We are fitting liquid-cooled servers in our data halls. We need a rack-mount liquid-to-liquid coolant distribution unit that pumps 25% propylene glycol through one rack's cold plates and hands the heat to building water, without the two mixing.

1. Volume is 400 a year. This is a premium product: uptime counts before price.
2. It takes 4U of a 19-inch rack (EIA-310): panel 482.6 mm wide and at most 177 mm high, screw columns 465.1 mm apart, body under 450 mm wide.
3. It reaches at most 60 mm ahead of the posts' front face and 1,200 mm behind it, with its connections but without hoses.
4. It rests on two rails, 450 mm apart inside, with 40 mm ledges. The pair is rated 100 kg for the filled unit.
5. It moves 135 kW, with coolant leaving at most 5 K warmer than the building water entering.
6. It delivers 135 l/min with 1.8 bar left for the rack.
7. Building water is strained, at up to 10 bar and 135 l/min. The unit may use 1 bar of it.
8. The coolant loop holds 30 l in all, warms by up to 30 K and is rated 5 bar.
9. Four rear connections mate with 1-inch hygienic clamp hose ends, flange 50.5 mm.
10. Coolant temperature stays within 2 K of a value sent over our network (RJ45).
11. There are two separate 230 V feeds on 10 A C13 cords. Input is at most 1.7 kW. Losing one feed or any one pump must not stop the full flow.
12. Failed power conversion is exchanged from the rear, without tools, while the unit runs.
13. No particle over 75 µm reaches the cold plates. The dirt comes out without breaking a pipe joint.
14. Any leak inside is caught and reported, and building water is shut off.
15. For service the unit is drawn forward onto a lift by hand. Allow a 400 N pull on one side.
16. Status display, start and stop are at the front.

---

## What 135 kW asks of the two loops

At 135 l/min the coolant carries 2.25 l/s × 4.0 kJ/(l·K) = 9 kW/K, so it warms by 15 K. Pumps and exchanger are bought for 152 l/min and 152 kW, an eighth more. Main pipes are 38.1 × 1.6 mm tube: 2.25 l/s through a 34.9 mm bore is 2.4 m/s. The 1-inch connections narrow this to 25.4 mm and 4.4 m/s, where one velocity head is 0.1 bar, so I keep narrow places few and short.

The load cases are 10 bar on the water side, 5 bar on the coolant side and 6.6 at the filter, 10 Nm from a stalled valve actuator, 400 N on one handle, and the filled weight across the rails.

## Choices that set the layout

| Question | Chosen | Alternative | Why it loses |
|---|---|---|---|
| Pumping | two full-duty pumps, one running | two half-duty pumps together | one failure leaves less than the full flow |
| Exchanger | on its long edge, ports sideways | plates flat, ports up | floor, pack and stubs reach 165 mm; an elbow of 38 mm radius no longer fits under 177 |
| Water control | full-bore ball valve | 1-inch globe valve, Kv about 10 | 0.66 bar in the valve plus 0.39 in the exchanger exceeds 1 bar |
| Expansion | sealed tank with an air cushion | vented tank | lets in oxygen and can't hold pressure at the pump inlet |
| Filter access | lid in the right wall | lid in the front | a 131 mm lid crowds the panel beside the 202 mm screen, and it drips ahead of the pan |

The last choice is close. It means that the filter can't be emptied in the rack. Need 13 turns it round: the lid must move to the front, beside a shifted screen and with its seam over a pan made longer below it, in a gap cut in the panel's floor flange, and the filter's pipes be laid out afresh.

## A circuit folded into 4U

The exchanger, 500 × 156 × 140 mm, stands at the left rear. The pumps lie side by side ahead of it, and the filter lies across the unit to their right. Coolant runs forward through a pump to a header at the front, back into the filter, and along the right side to the rear. Tank and water valve fill the middle. Electronics sit on a shelf at the right rear, above the pipes.

The pumps stand on rubber mounts. Flexible hoses at suction, filter feed and tank let them move and take up the welded pipework's scatter.

## Changing pumps without a powered valve

Each pump has a spring-loaded check valve at its outlet. About 3 N on a 28 mm seat is 0.05 bar to open, and the running pump's pressure shuts the idle one. The poppet lifts 10 mm to a solid stop.

Each feed has its own 1,600 W, 48 V supply, and each supply drives its own pump. A shorted pump therefore trips one supply only. Either supply runs the controls. The supplies slide out at the rear on a finger latch.

## Holding temperature and pressure

The water valve's 44 mm ball has a 25.4 mm bore and turns 90° between PTFE seats. Its slot lies along the flow when shut, so pressure can press the ball onto its seat without bending the stem. A self-locking actuator holds any setting.

Expansion is 30 l × 30 K × 0.00044 = 0.4 l. The tank keeps 1.25 l of air at 0.5 bar. Squeezed to 0.85 l, that gives 1.2 bar, or 1.4 if the air warms by 30 K too. A bypass across the headers opens at 3.2 bar, which puts the discharge at 4.6 bar, under the 5 bar relief valve. That leaves 0.4 bar for the bypass to rise as it takes the pump's flow with the rack shut off; its curve must show that this is enough, or its setting must drop.

## Dirt and leaks

Coolant enters a 50 µm basket by its mouth, so the dirt leaves with the basket. Six M4 screws hold the lid. At 6.6 bar, a third over the relief setting, each carries 0.66 × 7,238 mm² / 6 = 796 N, or 91 MPa, where even A2-50, the softest stainless grade, yields at 210.

A stainless pan lies under the pipework, with a sensing cord round its floor and a drain at the rear. It also carries the wet equipment: 80 kg over the 370 mm between ledges bends its 3 mm floor by about 1.1 mm, where 1.5 mm sheet would give 9 mm.

The fill, drain and relief fittings lie in the 19 mm between the pan and the rear panel, where their drips would miss it. A lip under each, welded to the panel, leads them over the pan's wall. The drain line rises 13 mm to its fitting, which would otherwise reach 5 mm below the top of that wall and leave no room for the lip.

## Materials and processes at 400 a year

This volume doesn't repay casting or press tools, so shapes come from sheet, tube and bar.

| Pieces | Material | Process | What it asks |
|---|---|---|---|
| Tray, rear panel, drip lips | DC01 steel, 1.5 mm | turret punch, fold, weld, powder coat | holes clear of bends |
| Cover, front panel, ears | DC01, 1.5 mm; ears 3 mm | laser, fold, powder coat | bare earth points |
| Shelf, supply cages | DC01, 1.5 mm | laser, fold, weld, zinc plate | flanges long enough for the die |
| Pan, saddles, brackets | 304, 3 and 2.7 mm | laser, fold; welded pan corners | oversize foot holes |
| Pipes, headers, tank, filter housing | 316 | saw or bend tube, TIG weld, passivate | torch room, straight ends |
| Ports, flanges, check valves | 316; springs 304 | turn; coil the springs | seal faces cut in one chucking |
| Water valve | 316, PTFE; 304 cover plate | mill body, laser cut cover plate, turn the rest | lead-ins for O-rings |
| Handles | 6063-T6 | bend oval bar, age, powder coat | 23 mm bend radius |
| Controller | FR4, four layers | etch, solder | heavy copper |

Bought: exchanger, pumps, actuator, supplies, 7-inch touchscreen, buttons, network couplers, fans, sensors, filter basket, hoses, clamps, seals, elbows and fittings.

## Order of assembly

1. Weld and leak-test pipework, tank and filter housing. Build the valves on the bench.
2. Clamp the circuit together, lower it onto the pan's studs and mounts, and tighten the feet last.
3. Add shelf, controller and wiring, then pressure-test both loops, with a test lid on the filter.
4. Slide the pan into the tray. The rear panel follows; its 53 mm holes pass the 50.5 mm port flanges.
5. Fit the front panel, basket and lid. Fill, and charge the tank with air.
6. Fit cover, ears, handles and supplies.

## Check against the brief

| Need | Verdict |
|---|---|
| 1 Volume, price | processes suit 400 a year; not costed |
| 2 Rack fit | panel met: 482.6 × 176.6 mm, with slots for the 465.1 mm columns; width met: 435.6 over the ears' screw heads; height missed under load: body 177 before paint, plus 1.1 of floor sag, exceeds the 177.8 mm space, so the pan's floor must be stiffened |
| 3 Depth | met: 53 mm ahead (handles), 1,092 behind (couplings) |
| 4 Rails, 100 kg | to be tested: an estimated 85 kg dry leaves 15 kg for the liquid, which is tight, and the catches, vent baffles, longer pan and stiffer floor still add to it; the filled mass must be summed piece by piece, and metal taken out if it passes 100 kg |
| 5 Heat | to be tested: exchanger rated 152 kW; 135 kW / (6.1 m² × 5 K) needs 4,400 W/m²K |
| 6 Flow | to be tested: the pump gives 3.4 bar at 152 l/min, but the bypass opens at 3.2, so exchanger, pipes and a dirty filter may use 1.4 together; about 2 bar should remain |
| 7 Building water | drop to be tested: 0.39 bar in the exchanger plus about 0.3; 10 bar needs a proof test of the clamps |
| 8 Coolant loop | expansion met by calculation; 5 bar to be proof-tested, and the bypass's rise to be checked against it |
| 9 Hose ends | met: 50.5 mm flanges |
| 10 Temperature | to be tested: a ball valve is coarse near shut, so the actuator's smallest step must first be worked out against 2 K at the lowest heat load |
| 11 Power, redundancy | input met by calculation: 1,325 W / 0.92 = 1.44 kW; changeover to be tested |
| 12 Power exchange | met, with the other supply's pump running |
| 13 Filter | particle size met only if the basket's 50 µm is an absolute rating, which its order must state; access missed: no joint inside is broken, but the four hoses must come off before the lid can be reached |
| 14 Leaks | missed in part: the pan catches what drips inside, with lips on the rear panel for the fill, drain and relief fittings behind it, but the water valve can't stop every leak; a jet can leave by the side vents, which need baffles, and the drain's 10 mm bore must be sized against the largest leak |
| 15 Pull | ear met by calculation: 400 N × 13 mm on a 98 mm strip is 34 MPa, under DC01's 140 MPa design yield; the handle's clinched standoffs are to be pull-tested |
| 16 Front controls | met: 7-inch status screen, and two buttons for start and stop |

I accept these weak spots, save where a change is named:

- Filter and pumps are changed with the hoses off and the unit on a lift, and no stop keeps it from being pulled too far. Catches on the tray must meet stops added to the rails before it can tip, and be freed by hand only over the lift; their place follows from the unit's centre of gravity, drained as well as filled.
- Air is charged with the cover off.
- A feed lost on one side and a pump on the other stop the unit.
- Without power the water valve stays where it is. It can't isolate a leak ahead of it or water returning from the outlet; the hose valves must. The inlet hose needs a valve at its building end, held open by either supply through a new rear socket, that springs shut on a leak or the loss of both feeds, and the outlet hose a check valve there; both must fit the 0.3 bar left under need 7.

The model that follows has neither the turned filter nor the catches nor the hose valves yet, nor the vent baffles and stiffer floor. All five hold up its release: the catches for safety, the others because the brief asks for them.

design.py (build123d, millimetres) builds the pieces and their assembly, and ends with product, the parts list, where each made piece names the folder of its shop programs. Its other words: bodies: what moves as one, the first standing still; joins: how the copies of a body hold; joints: a tree, each at 0 in the pose drawn; after: joints that move first; holds_by: the pair that keeps a setting, or hand, or load; stops: copies that meet at the end of a range; springs: their two ends; cables: drawn only; order: each copy with the way it comes from, and how far; show: about six seconds of the product at work; comes_out: pulls right out; flexes: a piece that bends as the hinge; yearly: how many are made in a year; spec: the ratings, loads, sizes and flows of such a product; tools: tool points with their payload. Part 1 of 3:

FILE: design.py
"""Rack-mount 4U liquid-to-liquid coolant distribution unit, 152 kW."""
from math import cos, hypot, radians, sin, sqrt, tan

from build123d import *


UP, DOWN, RIGHT, LEFT, BACK, FORE = (0, 0, 1), (0, 0, -1), (1, 0, 0), (-1, 0, 0), (0, 1, 0), (0, -1, 0)
ON_BASE = (Align.CENTER, Align.CENTER, Align.MIN)

# Stock: 16 gauge sheet, 12 gauge for brackets, 11 gauge for the pan, 3/16 inch plate
T, BEND_R, BRACKET_T, BRACKET_R, PAN_T, PLATE_T = 1.52, 1.52, 2.66, 3, 3.04, 4.76
CORNER = T + BEND_R
CLEAR = {3: 3.4, 4: 4.5, 5: 5.5, 6: 6.6}
CLINCH_HOLE = {3: 4.2, 4: 5.4, 5: 6.4}
SUNK_HEAD = 2.24  # ISO 10642 head, times the thread
SUNK_HOLE = 4.7  # under an M3 head in sheet

# Case
HALF, HEIGHT, DEPTH = 212, 177, 1055
INNER, MID = HALF - T, HEIGHT / 2
WALL_TOP, LIP_BOTTOM, LIP_SCREW_Z = 155.5, 157, 166.5
LIP_SCREW_YS = [39 + 306.5 * i for i in range(4)]
LEDGE_EDGE, LEDGE_BOTTOM, LEDGE_NOTCH, LEDGE_TOP = 195, 143, 35, HEIGHT - T
FLANGE, FLANGE_SCREW, FLOOR_SCREW_XS = 18, 11, (-165, -55, 55, 165)
LEDGE_SCREW_X = 200.5
VENT_D, VENT_Z, VENT_ROWS, VENT_RISE = 9.5, 78.5, 11, 11.6
VENT_FIELDS = [(53.5, 14.5, 14), (415, 15.5, 33)]  # first y, pitch, columns
SLOT_L, SLOT_W, SLOT_Y, SLOT_PITCH, SLOT_RISE = 16, 5.5, 982, 32.5, 9.6
SLOT_ZS = [VENT_Z + z for z in (-55, -20, 20, 55)]
TOOLING_HOLE, TOOLING_D = (393, 140), 4

# Ears: EIA-310 panel, 4U; the slots take screws in columns 465.1 apart, in the middle holes of the outer units
PANEL_W, EAR_H, EAR_T, EAR_R, EAR_LEG = 482.6, 176.6, 3.04, 2, 33
EAR_SLOT_X, EAR_SLOT_L, EAR_SLOT_W, EAR_SLOT_SPAN = 230.3, 14, 7, 133.35
EAR_SCREW_Y, EAR_SCREW_PITCH = 21, 39
HANDLE_X, HANDLE_SPAN, HANDLE_H, HANDLE_W, HANDLE_T, HANDLE_BORE, HANDLE_SEAT = 228, 98, 50, 24, 16, 13, 32
HANDLE_NUT_D, HANDLE_NUT_L, HANDLE_SOCKET, HANDLE_SOCKET_L = 7.1, 12, 7.5, 10
HANDLE_R = 23

# Front panel
SCREEN_Z, BEZEL_W, BEZEL_H, BEZEL_T, FASCIA_H, VIEW_W, VIEW_H = 92.5, 202, 155, 6.5, 115, 136, 105
SCREEN_W, SCREEN_H, SCREEN_DEEP, SCREEN_SCREW_X, SCREEN_SCREW_SPAN = 186, 136, 32, 80, 70
BEZEL_GAP, FOAM_W, FOAM_T, FOAM_SEAT = 0.5, 5, 3, 2  # the clamps draw the bezel onto a foam gasket
JACK_XS, JACK_Z, JACK_W, JACK_H, JACK_T, JACK_SCREW_SPAN = (132, 171), 143, 19, 35, 3, 29.5
JACK_BODY = (16, 21, 28)
BUTTON_X, BUTTON_ZS, BUTTON_D, BUTTON_CAP, BUTTON_THREAD, BUTTON_TRAVEL = 151.5, (100, 55), 22, 15.4, 19, 2.5

# Filter; its lid lies flush in the right wall
FILTER_Y, LOOP_Z, LID_D, LID_OPENING, LID_PCD = 322, 75, 131, 134, 110
LID_T, LID_RIM, LID_BODY, LID_SPIGOT, FILTER_BORE, FILTER_FLANGE_D, FILTER_FLANGE_T = 12, 2.5, 122, 4, 88, 124, 16
SHELL_D, SHELL_WALL, SHELL_L, INLET_SHELL_L, CAP_T, SEAT_RING_BORE = 101.6, 2, 72, 60, 9.53, 73
SUPPLY_X, BLOWDOWN_ANGLE = 153, 56  # the outlet; the drain port, round from the bottom
FLANGE_X = HALF - LID_T - FILTER_FLANGE_T
SEAT_RING_X = FLANGE_X - SHELL_L - PLATE_T
FEED_X = SEAT_RING_X - INLET_SHELL_L / 2

# Pipework: 1 1/2 inch hygienic tube, ISO 2852 clamp ferrules, G1/4 ports
PIPE_D, PIPE_WALL, ELBOW_R, PIPE_BEND_R, PIPE_STRAIGHT = 38.1, 1.6, 38.1, 57, 58
PIPE_BORE, BRANCH_HOLE = PIPE_D - 2 * PIPE_WALL, 38.3
HEADER_D, HEADER_WALL, HEADER_X, SUCTION_END, DISCHARGE_END = 60.3, 2, -170, 62, 114
LINE_D, LINE_WALL, LINE_HOLE, LINE_SOCKET, LINE_BEND_R = 12, 1, 12.1, 14, 24
HOSE_D, HOSE_GRIP, BARB_D, BARB_L, BAND_W = 47, 18, 40, 4, 12
FERRULE_D, FERRULE_RIM, FERRULE_TAPER, FERRULE_L, LONG_FERRULE_L = 50.5, 2.85, 20, 16, 28.6
BEAD_PCD, BEAD_R, BEAD_DEEP, GASKET_GAP = 43.5, 1.5875, 1.2, 1.6
CLAMP_NECK, CLAMP_D, CLAMP_W, CLAMP_SCREW, CLAMP_LUG = 21.5, 62, 16, 38, 9
PORT_L, PORT_BORE, PORT_OUT, PORT_HOLE, PORT_PLATE_R, PORT_SCREW = 52, 25.4, 28, 53, 27, 34  # the ports mate with 1 inch clamp ends, flange 50.5
FLOAT_HOLE, FOOT_FLOAT = 7, 9  # under a washer, under a flanged nut; they take up the scatter of the welded spools and the shelf
COUPLING_THREAD, COUPLING_IN, COUPLING_OUT, FILL, FILL_CORNER_Y, RELIEF_OUT, DRAIN_LINE_X = 20, 20, 8.5, (-90, 56), 1000, (-140, 56), 188
G_D, G_DRILL, G_PITCH, G_L, BOSS_D, BOSS_L, BOSS_HOLE = 13.16, 11.8, 1.337, 12, 19.8, 16, 20
SENSOR_H, FITTING_H, ANGLE_H, WASHER_GAP, WASHER_T = 36, 26, 16, 1.2, 1.5

# Drip pan and what stands on it
PAN_X0, PAN_X1, PAN_Y0, PAN_Y1, PAN_TOP, DECK = -210, 209, 40, 1034, 23, T + PAN_T
PAN_SCREWS = [(x, y) for x in (-190, 170) for y in (130, 470, 1010)]
DRAIN_X, DRAIN_HOLE, DRAIN_L, DRAIN_NOTCH, LEAK_SENSOR = -110, 12.2, 50, 16, (110, 470)
DRIP_W, DRIP_Y, DRIP_ZS = 34, 1025, (18, 28.5, 25)  # the rear panel's lips: their front edge; the heights of foot, fold and front edge
LINE_RISE, LINE_JOG = 13, (84, 72, 27)  # the drain line's rise to its coupling, and its stations back from the line's end
STUD_L, MOUNT_STUD_L, STUD_FLANGE = 12, 6, (3.75, 0.8)  # ISO 13918 weld studs M6; the flange's radius and height
DRAIN_Z = DECK + LINE_D / 2 - LINE_WALL  # the spigot's bore is level with the pan's floor
HX_X0, HX_X1, HX_Y0, HX_Y1, HX_H, HX_EDGE, HX_STUB = -203, -63, 490, 990, 156, 39, 20
HX_STUD_YS, HX_STUD_Z, FOOT_L, FOOT_HOLE, HX_BRACKET_W = (590, 890), 24, 28, 18, 28
LOW_Z, HIGH_Z, HX_FRONT, HX_REAR = DECK + HX_EDGE, DECK + HX_H - HX_EDGE, HX_Y0 + HX_EDGE, HX_Y1 - HX_EDGE
PUMP_XS, PUMP_D, PUMP_L, PUMP_NECK, PUMP_SCREWS = (-135, -20), 96, 200, 22, (64, 170)
PUMP_FOOT_T, MOUNT_D, MOUNT_H, MOUNT_THREAD_L, BYPASS_X = 3, 20, 20, 7, sum(PUMP_XS) / 2
TANK_X, TANK_Y, TANK_L, TANK_PORT, TANK_PORT_ANGLES = -10, 610, 250, 33, (180, 120, 0)  # ports: bottom, lowest level, top
TANK_Z, TANK_SADDLE_YS, FILTER_SADDLE_X = LOOP_Z + TANK_PORT, (660, 790), 128
SADDLE_W, SADDLE_SEAT, SADDLE_SPAN = 84, 66, 60

# Check valve, along its axis from the inlet face
CHECK_L, CHECK_NECK, CHECK_NECK_L, CHECK_BORE, CHECK_SEAT, CHECK_MOUTH, CHECK_ROOM, CHECK_ROOM_L = 64, 41, 13, 28, 16, 36, 44, 24
POPPET_D, POPPET_BACK, POPPET_STEM, POPPET_HUB, POPPET_LIFT = 32, 21, 6, 11, 10
GUIDE_D, GUIDE_PRESS, GUIDE_T, GUIDE_L, GUIDE_PCD, GUIDE_HOLE = 38.5, 0.04, 3, 21, 25, 11
SPRING_D, SPRING_WIRE, SPRING_FITTED = 15, 0.9, CHECK_L - GUIDE_T - POPPET_BACK

# Facility ball valve, about the ball's centre
VALVE_X, VALVE_W, VALVE_L, VALVE_TOP, VALVE_BORE, VALVE_BOLTS = 90, 64, 56, 38, 46, 44
END_D, END_T, END_L, END_SPIGOT = 72, 8, 22, 11
BALL_D, BALL_L, BALL_SLOT, BALL_SLOT_Z = 44, 33, 7, 17
SEAT_D, SEAT_LIP, SEAT_BACK, SEAT_GAP = 36, 16, 20.75, 0.25
STEM_D, STEM_TOP, STEM_FLATS, STEM_RING_Z, COLLAR_D, COLLAR_T = 14, 60, 11, 28, 18, 3
THRUST_T, GLAND_BORE, COLLAR_SEAT = 1, 14.5, 4.3
GLAND_SCREWS, GLAND_Y0, ACTUATOR_SCREWS, ACTUATOR_SCREW_Y, ACTUATOR_H = (24, 38), -92, (50, 24), -70, 55
PLAY, LEAD_IN, STEM_LEAD_IN = 0.1, 1, 0.7  # off a shaft or spigot; chamfer of a bore that takes an O-ring
END_RING, STEM_RING, SEAT_SPRING = (42, 2.5, 3.15), (11, 2, 2.5), (32, 2, 2.6)  # bore, cord, groove width
LID_RING = (90, 3)  # a face seal, which leaves the lid free once its screws are out
SQUEEZE, LID_PLAY = 0.2, 0.3  # the lid runs in a welded flange, and needs more play

# Supplies (CRPS 185 x 73.5 x 40), controller and fans
PSU_W, PSU_L, PSU_H, PSU_PLAY, CARD_W, CARD_L, CARD_Z = 73.5, 185, 40, 0.3, 63.5, 7.5, 8.5
PSU_UNDER, PSU_OVER, STOP_W, STOP_Z, SOCKET_GAP = 0.1, 0.5, 20, 26, 1
BAY_X, BAY_PITCH, SHELF_W, SHELF_Y, SHELF_Z, SHELF_RIM = 126, 79, 160, 756, 121, 16
SHELF_SCREW_Z, SHELF_SCREW_PITCH, SHELF_ARCH, SHELF_FOOT_W = 111, 66, 44, 19
LATCH_ROOT, LATCH_CATCH, LATCH_W, LATCH_PLAY, CAGE_LIP = 50, 8, 10, 0.8, 24
BOARD_W, BOARD_L, BOARD_T, BOARD_Y, STANDOFF_L = 152, 108, 1.6, 814, 6
BOARD_HOLES = [(x, y) for x in (-71, 0, 71) for y in (-28, 35)]
BOARD_PLUGS = [(-64 + 16 * i, y) for y in (-48, -39) for i in range(9)]
PUMP_PLUGS, POLE, SOCKET_L, SOCKET_H, HARNESS_Z = [(-14, 8), (12, 8)], 3.6, 14, 9, 167
TIE_BAR_FOOT, TIE_BAR_TOP, TIE_BAR_W = 99, 164, 18
FAN_XS, FAN_Z, FAN_W, FAN_T, FAN_SCREWS = (-160, -72), 115, 80, 25, 71.5
GRILLE_D, GRILLE_PITCH, GRILLE_COUNT, EARTH, SHELF_EARTH = 5, (6.6, 5.75), (10, 11), (-180, 40), (86.5, 1010)
BOND_X, BOND_Y, BOND_Z = -150, 29, 45  # earth studs inside tray, front panel and cover


def set_in(outer, wall, branch):
    """How far from a tube's axis a branch ends that just passes its wall all round."""
    return sqrt((outer / 2 - wall) ** 2 - (branch / 2) ** 2)


# Stations along the two loops
HX_FACE = HX_X1 + HX_STUB + GASKET_GAP
REAR_X, DROP_X = HX_FACE + FERRULE_L + ELBOW_R, HX_FACE + LONG_FERRULE_L + ELBOW_R
DROP_ANGLE = 30
DROP = Vector(0, cos(radians(DROP_ANGLE)), sin(radians(DROP_ANGLE)))
DROP_RUN = (HIGH_Z - LOOP_Z) / DROP.Z
HEADER_IN, SHELL_IN = set_in(HEADER_D, HEADER_WALL, PIPE_D), set_in(SHELL_D, SHELL_WALL, PIPE_D)
HEADER_BOSS, PIPE_BOSS, SHELL_BOSS = (set_in(*tube, BOSS_D) for tube in ((HEADER_D, HEADER_WALL), (PIPE_D, PIPE_WALL), (SHELL_D, SHELL_WALL)))
SUCTION_Y = HX_FRONT - DROP_RUN * DROP.Y
PUMP_IN = SUCTION_Y - HEADER_IN - LONG_FERRULE_L - GASKET_GAP
PUMP_Y, CHECK_IN = PUMP_IN - PUMP_L / 2, PUMP_IN - PUMP_L - GASKET_GAP
CHECK_OUT = CHECK_IN - CHECK_L - GASKET_GAP
DISCHARGE_Y = CHECK_OUT - LONG_FERRULE_L - HEADER_IN
FILTER_FACE = SHELL_IN + LONG_FERRULE_L
FEED_END, SUPPLY_START = FILTER_Y - FILTER_FACE - GASKET_GAP - FERRULE_L, FILTER_Y + FILTER_FACE + GASKET_GAP + FERRULE_L
VALVE_Y = HX_FRONT + PIPE_BEND_R + PIPE_STRAIGHT + END_L + VALVE_L / 2
FACILITY_START, STUB_START, PORT_Y = VALVE_Y + VALVE_L / 2 + END_L, HX_REAR + ELBOW_R, DEPTH + PORT_OUT - PORT_L
FACILITY_BOSS_YS, SUPPLY_BOSS_YS, STUB_BOSS_Y = (820, 980), (560, 640), (STUB_START + PORT_Y) / 2
TANK_LINE_Y, TANK_END = SUCTION_Y + set_in(HEADER_D, HEADER_WALL, LINE_D), TANK_Y + TANK_L + CAP_T
FILL_LINE_Y, BYPASS_Z = TANK_END + FITTING_H - LINE_SOCKET, LOOP_Z + HEADER_BOSS + BOSS_L + ANGLE_H
PORTS = [(VALVE_X, LOW_Z, -45), (REAR_X, LOW_Z, 45), (REAR_X, HIGH_Z, -45), (SUPPLY_X, LOOP_Z, 0)]  # x, z, lean of the plate
PSU_XS, PSU_Z, BOARD_Z = (BAY_X - BAY_PITCH / 2, BAY_X + BAY_PITCH / 2), SHELF_Z + T + PSU_UNDER, SHELF_Z - T + STANDOFF_L
BLOWDOWN = Vector(0, sin(radians(BLOWDOWN_ANGLE)), -cos(radians(BLOWDOWN_ANGLE)))
DRAIN_LINE = Vector(FEED_X + FITTING_H - LINE_SOCKET, FILTER_Y, LOOP_Z) + BLOWDOWN * (SHELL_BOSS + BOSS_L + ANGLE_H)
LINE_END, COUPLINGS = DEPTH - COUPLING_IN + LINE_SOCKET, [FILL, (DRAIN_LINE_X, DRAIN_LINE.Z + LINE_RISE), RELIEF_OUT]


def at(x, y, z, way=UP, side=None):
    """A place whose z runs along way, and whose x runs along side."""
    return Plane((x, y, z), x_dir=side or (UP if way in (LEFT, RIGHT) else RIGHT), z_dir=way).location


def grid(x, y):
    """The corners of a rectangle about the origin."""
    return [(i * x / 2, j * y / 2) for i in (-1, 1) for j in (-1, 1)]


SIDES = ((1, RIGHT), (-1, LEFT))
EAR_SCREW_ZS = [MID + EAR_SCREW_PITCH * i for i in (-1.5, -0.5, 0.5, 1.5)]
FLOOR_SCREWS = [(x, y) for y in (FLANGE_SCREW, DEPTH - FLANGE_SCREW) for x in FLOOR_SCREW_XS]
PORT_SCREWS = [(x + s * PORT_SCREW * cos(radians(a)), z + s * PORT_SCREW * sin(radians(a))) for x, z, a in PORTS for s in (-1, 1)]
SHELF_SCREWS = [(BAY_X + i * SHELF_SCREW_PITCH, SHELF_SCREW_Z) for i in (-1, 0, 1)]
FAN_HOLES = [(x + u, FAN_Z + v) for x in FAN_XS for u, v in grid(FAN_SCREWS, FAN_SCREWS)]
GRILLE = [(GRILLE_PITCH[0] * (i - (GRILLE_COUNT[0] - 0.5 - j % 2) / 2), GRILLE_PITCH[1] * (j - (GRILLE_COUNT[1] - 1) / 2))
          for i in range(GRILLE_COUNT[0]) for j in range(GRILLE_COUNT[1])]
MOUNTS = [(x + u, PUMP_Y + v) for x in PUMP_XS for u, v in grid(*PUMP_SCREWS)]
SHELF_FEET = [(VALVE_X + s * (SHELF_ARCH + SHELF_FOOT_W) / 2, SHELF_Y + FOOT_HOLE) for s in (-1, 1)]
BRACKET_FEET = [*[(HX_X1 + FOOT_HOLE, y) for y in HX_STUD_YS],
                *[(TANK_X + s * SADDLE_SPAN / 2, y + FOOT_HOLE) for y in TANK_SADDLE_YS for s in (-1, 1)],
                *[(FILTER_SADDLE_X + FOOT_HOLE, FILTER_Y + s * SADDLE_SPAN / 2) for s in (-1, 1)]]
PAN_STUDS = [*BRACKET_FEET, *SHELF_FEET, LEAK_SENSOR]


def strip(points, t=T, r=BEND_R):
    """The section of bent sheet whose middle runs through the points."""
    with BuildSketch() as section:
        with BuildLine():
            FilletPolyline(*points, radius=r + t / 2)
        trace(line_width=t)
    return section.sketch


def turned(*outline):
    """A round piece from its half section, (radius, z)."""
    with BuildPart() as piece:
        with BuildSketch(Plane.XZ):
            Polygon(*outline, align=None)
        revolve()
    return piece.part


def ring(outer, bore, length):
    return turned((bore / 2, 0), (outer / 2, 0), (outer / 2, length), (bore / 2, length))


def drilled(d, depth):
    """A blind hole with the drill's point."""
    return turned((0, 0), (d / 2, 0), (d / 2, depth), (0, depth + d / 2 * tan(radians(31))))


def groove(seal, bore, z):
    """The half section of an O-ring's groove in a shaft that runs in this bore."""
    _, cord, width = seal
    root, top = bore / 2 - cord * (1 - SQUEEZE), (bore - PLAY) / 2
    return [(top, z - width / 2), (root, z - width / 2), (root, z + width / 2), (top, z + width / 2)]


def clamp_flange(neck=PIPE_D):
    """The half section of an ISO 2852 flange, from its rim down to the neck."""
    return [(FERRULE_D / 2, 0), (FERRULE_D / 2, FERRULE_RIM), (neck / 2, FERRULE_RIM + (FERRULE_D - neck) / 2 * tan(radians(FERRULE_TAPER)))]


def barb(end):
    """The half section of a hose barb on a pipe that ends at this z."""
    return [(PIPE_D / 2, end - BARB_L), (BARB_D / 2, end - BARB_L), (BARB_D / 2, end - BARB_L / 2), (PIPE_D / 2, end)]


def bead():
    """The groove for a clamp gasket's bead, in a face at z = 0."""
    with BuildPart() as piece, Locations((0, 0, BEAD_DEEP - BEAD_R)):
        Torus(BEAD_PCD / 2, BEAD_R)
    return piece.part


# ---------------------------------------------------------------- case

def make_tray():
    with BuildPart() as tray:
        with BuildSketch(Plane.XZ):
            x = HALF - T / 2
            add(strip([(-x, WALL_TOP), (-x, T / 2), (x, T / 2), (x, WALL_TOP)]))
        extrude(amount=-DEPTH)
        with BuildSketch(Plane.YZ):  # vents in both walls
            for first, pitch, columns in VENT_FIELDS:
                with Locations((first + pitch * (columns - 1) / 2, VENT_Z)), GridLocations(pitch, VENT_RISE, columns, VENT_ROWS):
                    Circle(VENT_D / 2)
            with Locations(*[(SLOT_Y, z) for z in SLOT_ZS]), GridLocations(SLOT_PITCH, SLOT_RISE, 3, 2):
                Rectangle(SLOT_L, SLOT_W)
            with Locations(*[(EAR_SCREW_Y, z) for z in EAR_SCREW_ZS]):
                Circle(CLEAR[5] / 2)
            with Locations(TOOLING_HOLE):
                Circle(TOOLING_D / 2)
        extrude(amount=HALF, both=True, mode=Mode.SUBTRACT)
        with Locations(at(HALF, FILTER_Y, LOOP_Z, RIGHT)):
            Hole(LID_OPENING / 2, 2 * T)
        with Locations(*[at(x, y, 0, DOWN) for x, y in FLOOR_SCREWS + PAN_SCREWS]):
            CounterSinkHole(SUNK_HOLE / 2, 3 * SUNK_HEAD / 2, 2 * T, 90)
    return tray.part

def make_ledge(side):
    """Spot welded inside the wall; the cover lies on it and screws to it."""
    with BuildPart() as ledge:
        with BuildSketch(Plane.XZ):
            x, z = side * (INNER - T / 2), LEDGE_TOP - T / 2
            add(strip([(x, LEDGE_BOTTOM), (x, z), (side * LEDGE_EDGE, z)]))
        extrude(amount=-DEPTH)
        with Locations((x, 0, LEDGE_BOTTOM)):
            Box(2 * T, 2 * LEDGE_NOTCH, 2 * (WALL_TOP - LEDGE_BOTTOM), mode=Mode.SUBTRACT)
        with Locations(*[at(x, y, LIP_SCREW_Z, RIGHT) for y in LIP_SCREW_YS]):
            Hole(CLINCH_HOLE[3] / 2, T)
        with Locations((side * LEDGE_SCREW_X, DEPTH - FLANGE_SCREW, LEDGE_TOP)):
            CounterSinkHole(SUNK_HOLE / 2, 3 * SUNK_HEAD / 2, 2 * T, 90)
    return ledge.part


def make_right_ledge():
    return make_ledge(1)


def make_left_ledge():
    return make_ledge(-1)


def make_cover():
    with BuildPart() as cover:
        with BuildSketch(Plane.XZ):
            x, z = HALF - T / 2, HEIGHT - T / 2
            add(strip([(-x, LIP_BOTTOM), (-x, z), (x, z), (x, LIP_BOTTOM)]))
        extrude(amount=-DEPTH)
        with Locations(*[at(s * HALF, y, LIP_SCREW_Z, way) for s, way in SIDES for y in LIP_SCREW_YS]):
            CounterSinkHole(SUNK_HOLE / 2, 3 * SUNK_HEAD / 2, 2 * T, 90)
    return cover.part

def make_front_panel():
    with BuildPart() as panel:
        top, x, y = LEDGE_TOP - 0.5, INNER - T / 2, T / 2
        with BuildSketch(Plane.XZ), Locations((0, T + CORNER)):
            Rectangle(2 * (INNER - CORNER), top - T - 2 * CORNER, align=(Align.CENTER, Align.MIN))
        extrude(amount=-T)
        with BuildSketch(Plane.YZ):
            add(strip([(y, MID), (y, top - T / 2), (FLANGE, top - T / 2)]))
        extrude(amount=LEDGE_EDGE - 0.5, both=True)
        with BuildSketch(Plane.YZ):
            add(strip([(y, MID), (y, 1.5 * T), (FLANGE, 1.5 * T)]))
        extrude(amount=INNER - CORNER, both=True)
        with BuildSketch(Plane.XY.offset(T + CORNER)):
            add(strip([(-x, EAR_LEG), (-x, y), (x, y), (x, EAR_LEG)]))
        extrude(amount=WALL_TOP - 0.5 - T - CORNER)
        with BuildSketch(Plane.XZ):
            with Locations((0, SCREEN_Z)):
                RectangleRounded(SCREEN_W + 1, SCREEN_H + 1, 2)
            with Locations(*[(x, JACK_Z) for x in JACK_XS]):
                Rectangle(JACK_BODY[0] + 0.4, JACK_BODY[1] + 0.4)
                with GridLocations(1, JACK_SCREW_SPAN, 1, 2):
                    Circle(CLEAR[3] / 2)
            with Locations(*[(BUTTON_X, z) for z in BUTTON_ZS]):
                Circle(BUTTON_THREAD / 2 + 0.15)
        extrude(amount=-T, mode=Mode.SUBTRACT)
        with Locations(*[at(s * INNER, EAR_SCREW_Y, z, way) for s, way in SIDES for z in EAR_SCREW_ZS]):
            Hole(CLINCH_HOLE[5] / 2, 2 * T)
        with Locations(*[(x, FLANGE_SCREW, T) for x in FLOOR_SCREW_XS]):
            Hole(CLINCH_HOLE[3] / 2, 2 * T)
    return panel.part


def make_rear_panel():
    with BuildPart() as panel:
        with BuildSketch(Plane.YZ):
            y, z = DEPTH - T / 2, LEDGE_TOP - 1.5 * T
            add(strip([(DEPTH - FLANGE, 1.5 * T), (y, 1.5 * T), (y, z), (DEPTH - FLANGE, z)]))
        extrude(amount=INNER - CORNER, both=True)
        with BuildSketch(Plane.XZ.offset(-DEPTH)):
            with Locations(*[(x - u, FAN_Z - v) for x in FAN_XS for u, v in GRILLE]):
                Circle(GRILLE_D / 2)
            with Locations(*[(x, PSU_Z + PSU_H / 2) for x in PSU_XS]):
                Rectangle(PSU_W + 1, PSU_H + 1)
            for d, places in ((PORT_HOLE, [p[:2] for p in PORTS]), (FLOAT_HOLE, PORT_SCREWS + SHELF_SCREWS), (CLEAR[5], FAN_HOLES), (6, [EARTH]),
                              (COUPLING_THREAD + 0.5, COUPLINGS)):
                with Locations(*places):
                    Circle(d / 2)
        extrude(amount=T, mode=Mode.SUBTRACT)
        with Locations((DRAIN_X, DEPTH, DRAIN_Z + DRAIN_NOTCH / 2)):  # for the pan's spigot, right through the bend
            Box(DRAIN_NOTCH, 2 * FLANGE, 2 * DRAIN_NOTCH, align=(Align.CENTER, Align.CENTER, Align.MAX), mode=Mode.SUBTRACT)
        with Locations((0, DEPTH - FLANGE_SCREW)):
            with Locations(*[(x, 0, T) for x in FLOOR_SCREW_XS], (LEDGE_SCREW_X, 0, z), (-LEDGE_SCREW_X, 0, z)):
                Hole(CLINCH_HOLE[3] / 2, 2 * T)
    return panel.part


def make_drip_lip():
    """Welded to the rear panel under a bulkhead fitting; it leads drips over the pan's wall."""
    with BuildPart() as lip:
        y, (foot, fold, front) = DEPTH - 1.5 * T, DRIP_ZS
        with BuildSketch(Plane.YZ):
            add(strip([(y, foot), (y, fold), (DRIP_Y, front)]))
        extrude(amount=DRIP_W / 2, both=True)
    return lip.part


def make_ear():
    """About the middle of the case's front right edge."""
    with BuildPart() as ear:
        with BuildSketch():
            add(strip([(PANEL_W / 2 - HALF, EAR_T / 2), (EAR_T / 2, EAR_T / 2), (EAR_T / 2, EAR_LEG)], EAR_T, EAR_R))
        extrude(amount=EAR_H / 2, both=True)
        fillet(ear.edges().filter_by(Axis.Y).group_by(Axis.X)[-1], 2.5)
        with BuildSketch(Plane.XZ):
            with Locations((EAR_SLOT_X - HALF, 0)), GridLocations(1, EAR_SLOT_SPAN, 1, 2):
                SlotOverall(EAR_SLOT_L, EAR_SLOT_W)
            with Locations((HANDLE_X - HALF, 0)), GridLocations(1, HANDLE_SPAN, 1, 2):
                Circle(HANDLE_NUT_D / 2)
        extrude(amount=-EAR_T, mode=Mode.SUBTRACT)
        with Locations(*[at(0, EAR_SCREW_Y, z - MID, RIGHT) for z in EAR_SCREW_ZS]):
            Hole(CLEAR[5] / 2, 2 * EAR_T)
    return ear.part


def make_handle():
    with BuildPart() as handle:
        x, z = HANDLE_SPAN / 2, HANDLE_H - HANDLE_T / 2
        with BuildLine(Plane.XZ):
            FilletPolyline((-x, 0), (-x, z), (x, z), (x, 0), radius=HANDLE_R)
        with BuildSketch(), Locations((-x, 0)):
            RectangleRounded(HANDLE_T, HANDLE_W, HANDLE_T / 2 - 0.5)
        sweep()
        with Locations((-x, 0, HANDLE_H), (x, 0, HANDLE_H)):
            CounterBoreHole(CLEAR[5] / 2, HANDLE_BORE / 2, HANDLE_H - HANDLE_SEAT)
        with GridLocations(HANDLE_SPAN, 1, 2, 1):
            add(drilled(HANDLE_SOCKET, HANDLE_SOCKET_L), mode=Mode.SUBTRACT)
    return handle.part


def make_screen_clamp():
    """About the middle of the screen's back; its edge bears on the panel."""
    with BuildPart() as clamp:
        with BuildSketch():
            x = SCREEN_W / 2 + 5
            add(strip([(SCREEN_SCREW_X - 10, T / 2), (x, T / 2), (x, T - SCREEN_DEEP)]))
        extrude(amount=SCREEN_SCREW_SPAN / 2 + 15, both=True)
        with Locations(at(SCREEN_SCREW_X, 0, 0, BACK)), GridLocations(1, SCREEN_SCREW_SPAN, 1, 2):
            Hole(CLEAR[5] / 2, 2 * T)
    return clamp.part


# ---------------------------------------------------------------- pan, brackets and supply bays

def folded_pan():
    """It also stiffens the floor. The corners are welded shut after folding; their beads aren't drawn"""
    with BuildPart() as pan:
        z, half, corner = T + PAN_T / 2, PAN_T / 2, 2 * PAN_T
        for plane, (a, b), (start, end) in ((Plane.XZ, (PAN_X0, PAN_X1), (-PAN_Y1, -PAN_Y0)), (Plane.YZ, (PAN_Y0, PAN_Y1), (PAN_X0, PAN_X1))):
            with BuildSketch(plane.offset(start + corner)):
                add(strip([(a + half, PAN_TOP), (a + half, z), (b - half, z), (b - half, PAN_TOP)], PAN_T, PAN_T))
            extrude(amount=end - start - 2 * corner)
            with BuildSketch(plane.offset(start + PAN_T + 0.3)), Locations((a + half, PAN_TOP), (b - half, PAN_TOP)):  # the walls reach on into the corners
                Rectangle(PAN_T, PAN_TOP - T - corner, align=(Align.CENTER, Align.MAX))
            extrude(amount=end - start - 2 * (PAN_T + 0.3))
        with Locations(at(PAN_X1, FILTER_Y, LOOP_Z, RIGHT)):  # the filter lid reaches in over the wall, so that its seam lies above the pan
            Hole(LID_BODY / 2 + 1, 2 * PAN_T)
    return pan.part


def make_drip_pan():
    with BuildPart() as pan:
        add(folded_pan())
        with Locations(*PAN_SCREWS):
            Hole(CLINCH_HOLE[3] / 2, 2 * DECK)
        with Locations(at(DRAIN_X, PAN_Y1, DRAIN_Z, FORE)):
            add(drilled(DRAIN_HOLE, 2 * PAN_T), mode=Mode.SUBTRACT)
    return pan.part


def angle(width, height):
    """A bracket that stands in the plane y = 0, with its foot toward +y."""
    with BuildPart() as bracket:
        with BuildSketch(Plane.YZ):
            add(strip([(BRACKET_T / 2, height), (BRACKET_T / 2, BRACKET_T / 2), (FOOT_L, BRACKET_T / 2)], BRACKET_T, BRACKET_R))
        extrude(amount=width / 2, both=True)
    return bracket.part


def make_exchanger_bracket():
    with BuildPart() as bracket:
        add(angle(HX_BRACKET_W, HX_STUD_Z + 11))
        with Locations(at(0, 0, HX_STUD_Z, BACK)):
            Hole(CLEAR[6] / 2, 2 * BRACKET_T)
        with Locations((0, FOOT_HOLE)):
            Hole(FOOT_FLOAT / 2, 2 * BRACKET_T)
    return bracket.part


def make_saddle(axis_z):
    with BuildPart() as saddle:
        add(angle(SADDLE_W, axis_z - DECK - set_in(SHELL_D, 0, SADDLE_SEAT)))
        with Locations(at(0, 0, axis_z - DECK, BACK)):
            Hole(SHELL_D / 2, 2 * BRACKET_T)
        with Locations((0, FOOT_HOLE)), GridLocations(SADDLE_SPAN, 1, 2, 1):
            Hole(FOOT_FLOAT / 2, 2 * BRACKET_T)
    return saddle.part


def make_tank_saddle():
    return make_saddle(TANK_Z)


def make_filter_saddle():
    return make_saddle(LOOP_Z)


def make_shelf():
    """Carries the supplies and the controller above the pipes; its leg straddles the facility pipe."""
    with BuildPart() as shelf:
        z, rear, x = SHELF_Z - T / 2, DEPTH - 1.5 * T, (SHELF_W - T) / 2
        with BuildSketch(Plane.XZ.offset(-SHELF_Y - CORNER)):
            add(strip([(BAY_X - x, SHELF_Z - SHELF_RIM), (BAY_X - x, z), (BAY_X + x, z), (BAY_X + x, SHELF_Z - SHELF_RIM)]))
        extrude(amount=SHELF_Y + T + 2 * CORNER - DEPTH)
        with BuildSketch(Plane.YZ.offset(BAY_X)):
            add(strip([(SHELF_Y + T / 2, SHELF_Z - 24), (SHELF_Y + T / 2, z), (rear, z), (rear, SHELF_Z - SHELF_RIM - 2)]))
        extrude(amount=SHELF_W / 2 - CORNER, both=True)
        with BuildSketch(Plane.YZ.offset(BAY_X - SHELF_W / 2 + CORNER)):
            add(strip([(SHELF_Y + T / 2, SHELF_Z - SHELF_RIM), (SHELF_Y + T / 2, DECK + T / 2), (SHELF_Y + FOOT_L, DECK + T / 2)]))
        extrude(amount=SHELF_ARCH + 2 * SHELF_FOOT_W)
        with BuildSketch(Plane.XZ.offset(-SHELF_Y)), Locations((VALVE_X, 0)):
            SlotCenterToCenter(2 * LOW_Z, SHELF_ARCH, rotation=90)
        extrude(amount=-FOOT_L, mode=Mode.SUBTRACT)
        with Locations(*[(x, y, DECK) for x, y in SHELF_FEET]):
            Hole(FOOT_FLOAT / 2, 2 * T)
        with Locations(*[(BAY_X + x, BOARD_Y + y, z) for x, y in BOARD_HOLES]):
            Hole(CLINCH_HOLE[3] / 2, T)
        with Locations((*SHELF_EARTH, z)):
            Hole(6 / 2, T)
        with Locations(*[at(x, rear, z, BACK) for x, z in SHELF_SCREWS]):
            Hole(CLINCH_HOLE[5] / 2, T)
    return shelf.part


def make_tie_bar():
    """The harness is tied to it before the plugs; the ties aren't drawn"""
    with BuildPart() as bar:
        with BuildSketch(Plane.YZ):
            add(strip([(-T / 2, TIE_BAR_FOOT), (-T / 2, TIE_BAR_TOP - T / 2), (-TIE_BAR_W, TIE_BAR_TOP - T / 2)]))
        extrude(amount=BOARD_W / 2, both=True)
        with BuildSketch(Plane.XZ), Locations((0, SHELF_Z)):
            RectangleRounded(BOARD_W - 24, TIE_BAR_TOP - SHELF_Z - 12, 4, align=(Align.CENTER, Align.MIN))
        extrude(amount=T, mode=Mode.SUBTRACT)
        with Locations((0, 7 - TIE_BAR_W, TIE_BAR_TOP)), GridLocations(16, 1, 8, 1):
            Hole(6 / 2, T)
    return bar.part


def make_supply_cage():
    """A CRPS bay, about the middle of the supply's lower rear edge. The tab stops the supply short of its socket, and bars the card of one that is upside down."""
    with BuildPart() as cage:
        with BuildSketch(Plane.XZ.offset(T)):
            x, low, high = PSU_W / 2 + PSU_PLAY + T / 2, -PSU_UNDER - T / 2, PSU_H + PSU_OVER + T / 2
            add(strip([(CAGE_LIP - x, low), (-x, low), (-x, high), (x, high), (x, low), (x - CAGE_LIP, low)]))
        extrude(amount=PSU_L - T - 2 * CORNER)
        with BuildSketch(Plane.YZ):
            add(strip([(-PSU_L / 2, high), (-PSU_L - T / 2, high), (-PSU_L - T / 2, STOP_Z)]))
        extrude(amount=STOP_W / 2, both=True)
        with Locations((x, LATCH_PLAY - LATCH_CATCH, PSU_H / 2)):  # the latch's seat
            Box(2 * T, LATCH_W, LATCH_W + 4, align=(Align.CENTER, Align.MAX, Align.CENTER), mode=Mode.SUBTRACT)
    return cage.part


def make_controller():
    with BuildPart() as board:
        with BuildSketch():
            Rectangle(BOARD_W, BOARD_L)
            with Locations(*BOARD_HOLES):
                Circle(3.2 / 2, mode=Mode.SUBTRACT)
        extrude(amount=BOARD_T)
    return board.part


# ---------------------------------------------------------------- pipework

def pipe(d, wall, length, holes=()):
    """A length of tube along z; holes: (z, degrees round from x, diameter)."""
    with BuildPart() as tube:
        add(ring(d, d - 2 * wall, length))
        for z, turn, hole in holes:
            with Locations(Rot(0, 0, turn) * at(0, 0, z, RIGHT)):
                Cylinder(hole / 2, d, align=ON_BASE, mode=Mode.SUBTRACT)
    return tube.part


SUCTION_HOLES = [*[(x - HEADER_X, 90, BRANCH_HOLE) for x in PUMP_XS], (DROP_X - HEADER_X, DROP_ANGLE - 90, BRANCH_HOLE),
                 (TANK_X - HEADER_X, -90, LINE_HOLE), (BYPASS_X - HEADER_X, 0, BOSS_HOLE)]
DISCHARGE_HOLES = [*[(x - HEADER_X, -90, BRANCH_HOLE) for x in (*PUMP_XS, FEED_X)], *[(x - HEADER_X, 0, BOSS_HOLE) for x in (BYPASS_X, DROP_X)]]
SHELL_HOLES = [(SUPPLY_X - FLANGE_X + SHELL_L, turn, hole) for turn, hole in ((0, BRANCH_HOLE), (90, BOSS_HOLE))]
INLET_SHELL_HOLES = [(INLET_SHELL_L / 2, turn, hole) for turn, hole in ((0, BRANCH_HOLE), (-90, BOSS_HOLE), (90 + BLOWDOWN_ANGLE, BOSS_HOLE))]
SUPPLY_HOLES = [(y - SUPPLY_START, 0, BOSS_HOLE) for y in SUPPLY_BOSS_YS]
FACILITY_HOLES = [(y - FACILITY_START, 0, BOSS_HOLE) for y in FACILITY_BOSS_YS]
STUB_HOLES = [(STUB_BOSS_Y - STUB_START, 0, BOSS_HOLE)]


def make_suction_header():
    return pipe(HEADER_D, HEADER_WALL, SUCTION_END - HEADER_X, SUCTION_HOLES)


def make_discharge_header():
    return pipe(HEADER_D, HEADER_WALL, DISCHARGE_END - HEADER_X, DISCHARGE_HOLES)


def make_filter_shell():
    return pipe(SHELL_D, SHELL_WALL, SHELL_L, SHELL_HOLES)


def make_inlet_shell():
    return pipe(SHELL_D, SHELL_WALL, INLET_SHELL_L, INLET_SHELL_HOLES)


def make_tank_shell():
    """The tank has no vent: charged with air down to its level switch at 0.5 bar, it keeps 1.25 l, which takes up 0.5 l of expansion before the relief valve lifts."""
    return pipe(SHELL_D, SHELL_WALL, TANK_L)


def make_supply_pipe():
    return pipe(PIPE_D, PIPE_WALL, PORT_Y - SUPPLY_START, SUPPLY_HOLES)


def make_facility_pipe():
    return pipe(PIPE_D, PIPE_WALL, PORT_Y - FACILITY_START, FACILITY_HOLES)


def make_rear_stub():
    return pipe(PIPE_D, PIPE_WALL, PORT_Y - STUB_START, STUB_HOLES)


DROP_L = DROP_RUN - ELBOW_R - HEADER_IN

def make_drop_pipe():
    return turned((PIPE_BORE / 2, 0), (PIPE_D / 2, 0), *barb(DROP_L), (PIPE_BORE / 2, DROP_L))


def make_bypass_line():
    return pipe(LINE_D, LINE_WALL, SUCTION_Y - DISCHARGE_Y - 2 * (FITTING_H - LINE_SOCKET))


def make_drain_spigot():
    return pipe(LINE_D, LINE_WALL, DRAIN_L)


def bent(d, wall, radius, *legs):
    """A tube that starts along z and turns to x and back by turns; legs: from corner to corner."""
    with BuildPart() as tube:
        with BuildLine(Plane.XZ):
            FilletPolyline(*[(sum(legs[1:n:2]), sum(legs[:n:2])) for n in range(len(legs) + 1)], radius=radius)
        with BuildSketch():
            Circle(d / 2)
            Circle(d / 2 - wall, mode=Mode.SUBTRACT)
        sweep()
    return tube.part


FILL_ACROSS = (FILL[0] - TANK_X, 0, FILL[1] - LOOP_Z)
INLET_LEGS = (VALVE_X - HX_FACE - FERRULE_L, PIPE_BEND_R + PIPE_STRAIGHT)
FILL_LEGS = (FILL_CORNER_Y - FILL_LINE_Y, hypot(*FILL_ACROSS), LINE_END - FILL_CORNER_Y)

DRAIN_LEGS = (DRAIN_LINE_X - DRAIN_LINE.X, LINE_END - DRAIN_LINE.Y)


def make_inlet_bend():
    return bent(PIPE_D, PIPE_WALL, PIPE_BEND_R, *INLET_LEGS)


def make_fill_line():
    return bent(LINE_D, LINE_WALL, LINE_BEND_R, *FILL_LEGS)


def make_drain_line():
    """Its end rises to the coupling, which leaves room for a drip lip above the pan's wall."""
    (across, back), (start, low, high) = DRAIN_LEGS, LINE_JOG
    with BuildPart() as tube:
        add(bent(LINE_D, LINE_WALL, LINE_BEND_R, across, back - start))
        with BuildLine(Plane.XY.offset(across)):
            FilletPolyline((back - start, 0), (back - low, 0), (back - high, LINE_RISE), (back, LINE_RISE), radius=LINE_BEND_R)
        with BuildSketch(Plane.YZ.offset(back - start)), Locations((0, across)):
            Circle(LINE_D / 2)
            Circle(LINE_D / 2 - LINE_WALL, mode=Mode.SUBTRACT)
        sweep()
    return tube.part


def ferrule(*section, neck=PIPE_D):
    """A clamp end with its face at z = 0; section: from the neck, round the far end and down the bore."""
    with BuildPart() as piece:
        add(turned(*clamp_flange(neck), *section))
        add(bead(), mode=Mode.SUBTRACT)
    return piece.part


def make_ferrule(length=FERRULE_L):
    return ferrule((PIPE_D / 2, length), (PIPE_BORE / 2, length), (PIPE_BORE / 2, 0))


def make_long_ferrule():
    return make_ferrule(LONG_FERRULE_L)


def make_hose_tail():
    end, shoulder = LONG_FERRULE_L, LONG_FERRULE_L - HOSE_GRIP
    return ferrule((BARB_D / 2, shoulder), (PIPE_D / 2, shoulder), *barb(end), (PIPE_BORE / 2, end), (PIPE_BORE / 2, 0), neck=BARB_D)


PORT_INSIDE = [(PIPE_BORE / 2, PORT_L), (PIPE_BORE / 2, PORT_L - 4), (PORT_BORE / 2, PORT_OUT), (PORT_BORE / 2, 0)]


def make_port():
    return ferrule((PIPE_D / 2, PORT_L), *PORT_INSIDE)


def make_port_plate():
    with BuildPart() as plate:
        with BuildSketch():
            Circle(PORT_PLATE_R)
            SlotCenterToCenter(2 * PORT_SCREW, 16)
            Circle(BRANCH_HOLE / 2, mode=Mode.SUBTRACT)
            with GridLocations(2 * PORT_SCREW, 1, 2, 1):
                Circle(5 / 2, mode=Mode.SUBTRACT)
        extrude(amount=PLATE_T)
    return plate.part


def make_boss():
    return ring(BOSS_D, G_D, BOSS_L)


def make_header_cap():
    return ring(HEADER_D, 0, PLATE_T)


TANK_PORTS = [Rot(0, 0, turn) * Pos(TANK_PORT, 0, CAP_T) for turn in TANK_PORT_ANGLES]


def make_tank_cap():
    with BuildPart() as cap:
        Cylinder(SHELL_D / 2, CAP_T, align=ON_BASE)
        with Locations(*TANK_PORTS):
            Hole(G_D / 2, CAP_T)
    return cap.part


# ---------------------------------------------------------------- filter

def make_filter_cap():
    return ring(SHELL_D, 0, CAP_T)


def make_seat_ring():
    return ring(SHELL_D, SEAT_RING_BORE, PLATE_T)


LID_RING_R, LID_RING_H = LID_RING[0] / 2 + LID_RING[1], LID_RING[1] * (1 - SQUEEZE)
FLANGE_INSIDE = [(LID_RING_R, FILTER_FLANGE_T), *[(r, FILTER_FLANGE_T - LID_RING_H) for r in (LID_RING_R, FILTER_BORE / 2)], (FILTER_BORE / 2, 0)]
LID_THREAD_L = 10


def make_filter_flange():
    with BuildPart() as flange:
        add(turned((FILTER_FLANGE_D / 2, 0), (FILTER_FLANGE_D / 2, FILTER_FLANGE_T), *FLANGE_INSIDE))
        with Locations((0, 0, FILTER_FLANGE_T)), PolarLocations(LID_PCD / 2, 6):
            Hole(4 / 2, LID_THREAD_L)
    return flange.part


SPIGOT_R, SPIGOT_END = (FILTER_BORE - LID_PLAY) / 2, LID_T + LID_SPIGOT
LID_BACK = [(SPIGOT_R - 1, SPIGOT_END), (SPIGOT_R, SPIGOT_END - 1), (SPIGOT_R, LID_T), (LID_BODY / 2, LID_T), (LID_BODY / 2, LID_RIM)]


def make_filter_lid():
    """Its outer face is at z = 0."""
    with BuildPart() as lid:
        add(turned((0, SPIGOT_END), *LID_BACK, (LID_D / 2, LID_RIM), (LID_D / 2, 1), (LID_D / 2 - 1, 0), (0, 0)))
        with Locations(at(0, 0, 0, DOWN)), PolarLocations(LID_PCD / 2, 6):
            CounterSinkHole(CLEAR[4] / 2, 4 * SUNK_HEAD / 2, 2 * LID_T, 90)
    return lid.part


# ---------------------------------------------------------------- check valve

CHECK_CONE = CHECK_SEAT + (CHECK_MOUTH - CHECK_BORE) / 2


def make_check_body():
    with BuildPart() as body:
        end = [*clamp_flange(CHECK_NECK), (CHECK_NECK / 2, CHECK_NECK_L), (FERRULE_D / 2, CHECK_NECK_L)]
        add(turned(*end, *[(r, CHECK_L - z) for r, z in reversed(end)],
                   (GUIDE_D / 2, CHECK_L), (GUIDE_D / 2, CHECK_L - GUIDE_T), (CHECK_MOUTH / 2, CHECK_L - GUIDE_T),
                   (CHECK_MOUTH / 2, CHECK_CONE), (CHECK_BORE / 2, CHECK_SEAT), (CHECK_BORE / 2, 0)))
        with Locations((0, 0, CHECK_CONE + 1)):
            Cylinder(CHECK_ROOM / 2, CHECK_ROOM_L, align=ON_BASE, mode=Mode.SUBTRACT)
        with Locations(at(0, 0, 0), at(0, 0, CHECK_L, DOWN)):
            add(bead(), mode=Mode.SUBTRACT)
    return body.part


POPPET_SHOULDER, POPPET_END = CHECK_L - GUIDE_L - POPPET_LIFT, CHECK_L - 4


def make_poppet():
    r, cone = (POPPET_STEM - PLAY) / 2, (POPPET_D - CHECK_BORE) / 2
    return turned((0, CHECK_SEAT - 1), (CHECK_BORE / 2 - 1, CHECK_SEAT - 1), (POPPET_D / 2, CHECK_SEAT + cone), (POPPET_D / 2, POPPET_BACK),
                  (POPPET_HUB / 2, POPPET_BACK), (POPPET_HUB / 2, POPPET_SHOULDER), (r, POPPET_SHOULDER), (r, POPPET_END), (0, POPPET_END))


def make_poppet_guide():
    """Its outer face is at z = 0; the hub stops the poppet."""
    with BuildPart() as guide:
        r = (GUIDE_D + GUIDE_PRESS) / 2
        add(turned((POPPET_STEM / 2, 0), (r, 0), (r, GUIDE_T), (POPPET_HUB / 2, GUIDE_T), (POPPET_HUB / 2, GUIDE_L), (POPPET_STEM / 2, GUIDE_L)))
        with PolarLocations(GUIDE_PCD / 2, 6):
            Hole(GUIDE_HOLE / 2, GUIDE_T)
    return guide.part


def make_check_spring():
    return ring(SPRING_D, SPRING_D - 2 * SPRING_WIRE, SPRING_FITTED)


# ---------------------------------------------------------------- facility valve

GLAND_THREAD_L = 9


def make_valve_body():
    with BuildPart() as body:
        with Locations((0, 0, -VALVE_W / 2)):
            Box(VALVE_W, VALVE_L, VALVE_W / 2 + VALVE_TOP, align=ON_BASE)
        with Locations(at(0, 0, 0, BACK)):
            Hole(VALVE_BORE / 2, VALVE_L)
            chamfer(body.edges().filter_by(GeomType.CIRCLE), LEAD_IN)
            with Locations(*grid(VALVE_BOLTS, VALVE_BOLTS)):
                Hole(CLEAR[5] / 2, VALVE_L)
        with Locations((0, 0, VALVE_TOP)):
            CounterBoreHole(STEM_D / 2, COLLAR_D / 2 + 0.5, COLLAR_SEAT, VALVE_TOP)
            with Locations((0, 0, -COLLAR_SEAT)):
                Cone(STEM_D / 2, STEM_D / 2 + STEM_LEAD_IN, STEM_LEAD_IN, align=(Align.CENTER, Align.CENTER, Align.MAX), mode=Mode.SUBTRACT)
            with Locations(*grid(*GLAND_SCREWS)):
                Hole(5 / 2, GLAND_THREAD_L)
    return body.part


END_RING_Z, SEAT_FLOOR = -END_SPIGOT / 2, SEAT_BACK + SEAT_GAP - VALVE_L / 2
END_INSIDE = [(PIPE_BORE / 2, END_L), (PIPE_BORE / 2, END_L - 2), (PORT_BORE / 2, 4), (PORT_BORE / 2, SEAT_FLOOR)]


def make_valve_end():
    """The face that meets the body is at z = 0."""
    with BuildPart() as end:
        r = (VALVE_BORE - PLAY) / 2
        add(turned((SEAT_D / 2, SEAT_FLOOR), (SEAT_D / 2, -END_SPIGOT), (r - 0.5, -END_SPIGOT), (r, 1 - END_SPIGOT), *groove(END_RING, VALVE_BORE, END_RING_Z),
                   (r, 0), (END_D / 2, 0), (END_D / 2, END_T), (PIPE_D / 2, END_T), (PIPE_D / 2, END_L), *END_INSIDE))
        with Locations(*grid(VALVE_BOLTS, VALVE_BOLTS)):
            Hole(CLEAR[5] / 2, END_L)
    return end.part


SEAT_FACE, SEAT_SPRING_H = set_in(BALL_D, 0, 2 * SEAT_LIP), SEAT_SPRING[1] * (1 - SQUEEZE)
SEAT_STEP_R, SEAT_STEP_Z = SEAT_D / 2 - SEAT_SPRING[2], SEAT_BACK + SEAT_GAP - SEAT_SPRING_H


def make_valve_seat():
    """An O-ring in the step at its back seals it and presses it on the ball."""
    with BuildPart() as seat:
        bore, rim = PORT_BORE / 2, (SEAT_D - PLAY) / 2
        add(turned((bore, SEAT_FACE), (rim, SEAT_FACE), (rim, SEAT_STEP_Z), (SEAT_STEP_R, SEAT_STEP_Z), (SEAT_STEP_R, SEAT_BACK), (bore, SEAT_BACK)))
        Sphere(BALL_D / 2, mode=Mode.SUBTRACT)
    return seat.part


def make_ball():
    """Bored along z, with the stem's slot toward x."""
    with BuildPart() as ball:
        Sphere(BALL_D / 2)
        Cylinder(BALL_D, BALL_L, mode=Mode.INTERSECT)
        Cylinder(PORT_BORE / 2, BALL_D, mode=Mode.SUBTRACT)
        with Locations((BALL_SLOT_Z, 0, 0)):
            Box(BALL_D, BALL_D, BALL_SLOT, align=(Align.MIN, Align.CENTER, Align.CENTER), mode=Mode.SUBTRACT)
    return ball.part


STEM_FOOT, TONGUE_TOP, FLATS_FOOT = BALL_SLOT_Z + 0.3, BALL_D / 2 + 0.5, VALVE_TOP + PLATE_T + 2


def make_stem():
    """The collar lies under the thrust washer and the gland plate, so pressure can't push the stem out."""
    with BuildPart() as stem:
        r, collar = (STEM_D - PLAY) / 2, VALVE_TOP - COLLAR_SEAT
        add(turned((0, STEM_FOOT), (r, STEM_FOOT), *groove(STEM_RING, STEM_D, STEM_RING_Z), (r, collar), (COLLAR_D / 2, collar),
                   (COLLAR_D / 2, collar + COLLAR_T), (r, collar + COLLAR_T), (r, STEM_TOP), (0, STEM_TOP)))
        for low, high, across in ((STEM_FOOT, TONGUE_TOP, BALL_SLOT), (FLATS_FOOT, STEM_TOP, STEM_FLATS)):
            with Locations((0, 0, low)), GridLocations(1, across - PLAY + STEM_D, 1, 2):
                Box(STEM_D, STEM_D, high - low, align=ON_BASE, mode=Mode.SUBTRACT)
    return stem.part


def make_thrust_washer():
    return ring(COLLAR_D, GLAND_BORE, THRUST_T)


ACTUATOR_HOLES = [(x, ACTUATOR_SCREW_Y + y) for x, y in grid(*ACTUATOR_SCREWS)]


def make_gland_plate():
    with BuildPart() as plate:
        with BuildSketch():
            with Locations((0, GLAND_Y0)):
                RectangleRounded(VALVE_W, VALVE_L / 2 - GLAND_Y0, 4, align=(Align.CENTER, Align.MIN))
            Circle(GLAND_BORE / 2, mode=Mode.SUBTRACT)
            with Locations(*ACTUATOR_HOLES):
                Circle(CLEAR[5] / 2, mode=Mode.SUBTRACT)
        extrude(amount=PLATE_T)
        with Locations(*[(x, y, PLATE_T) for x, y in grid(*GLAND_SCREWS)]):
            CounterSinkHole(CLEAR[5] / 2, 5 * SUNK_HEAD / 2, 2 * PLATE_T, 90)
    return plate.part
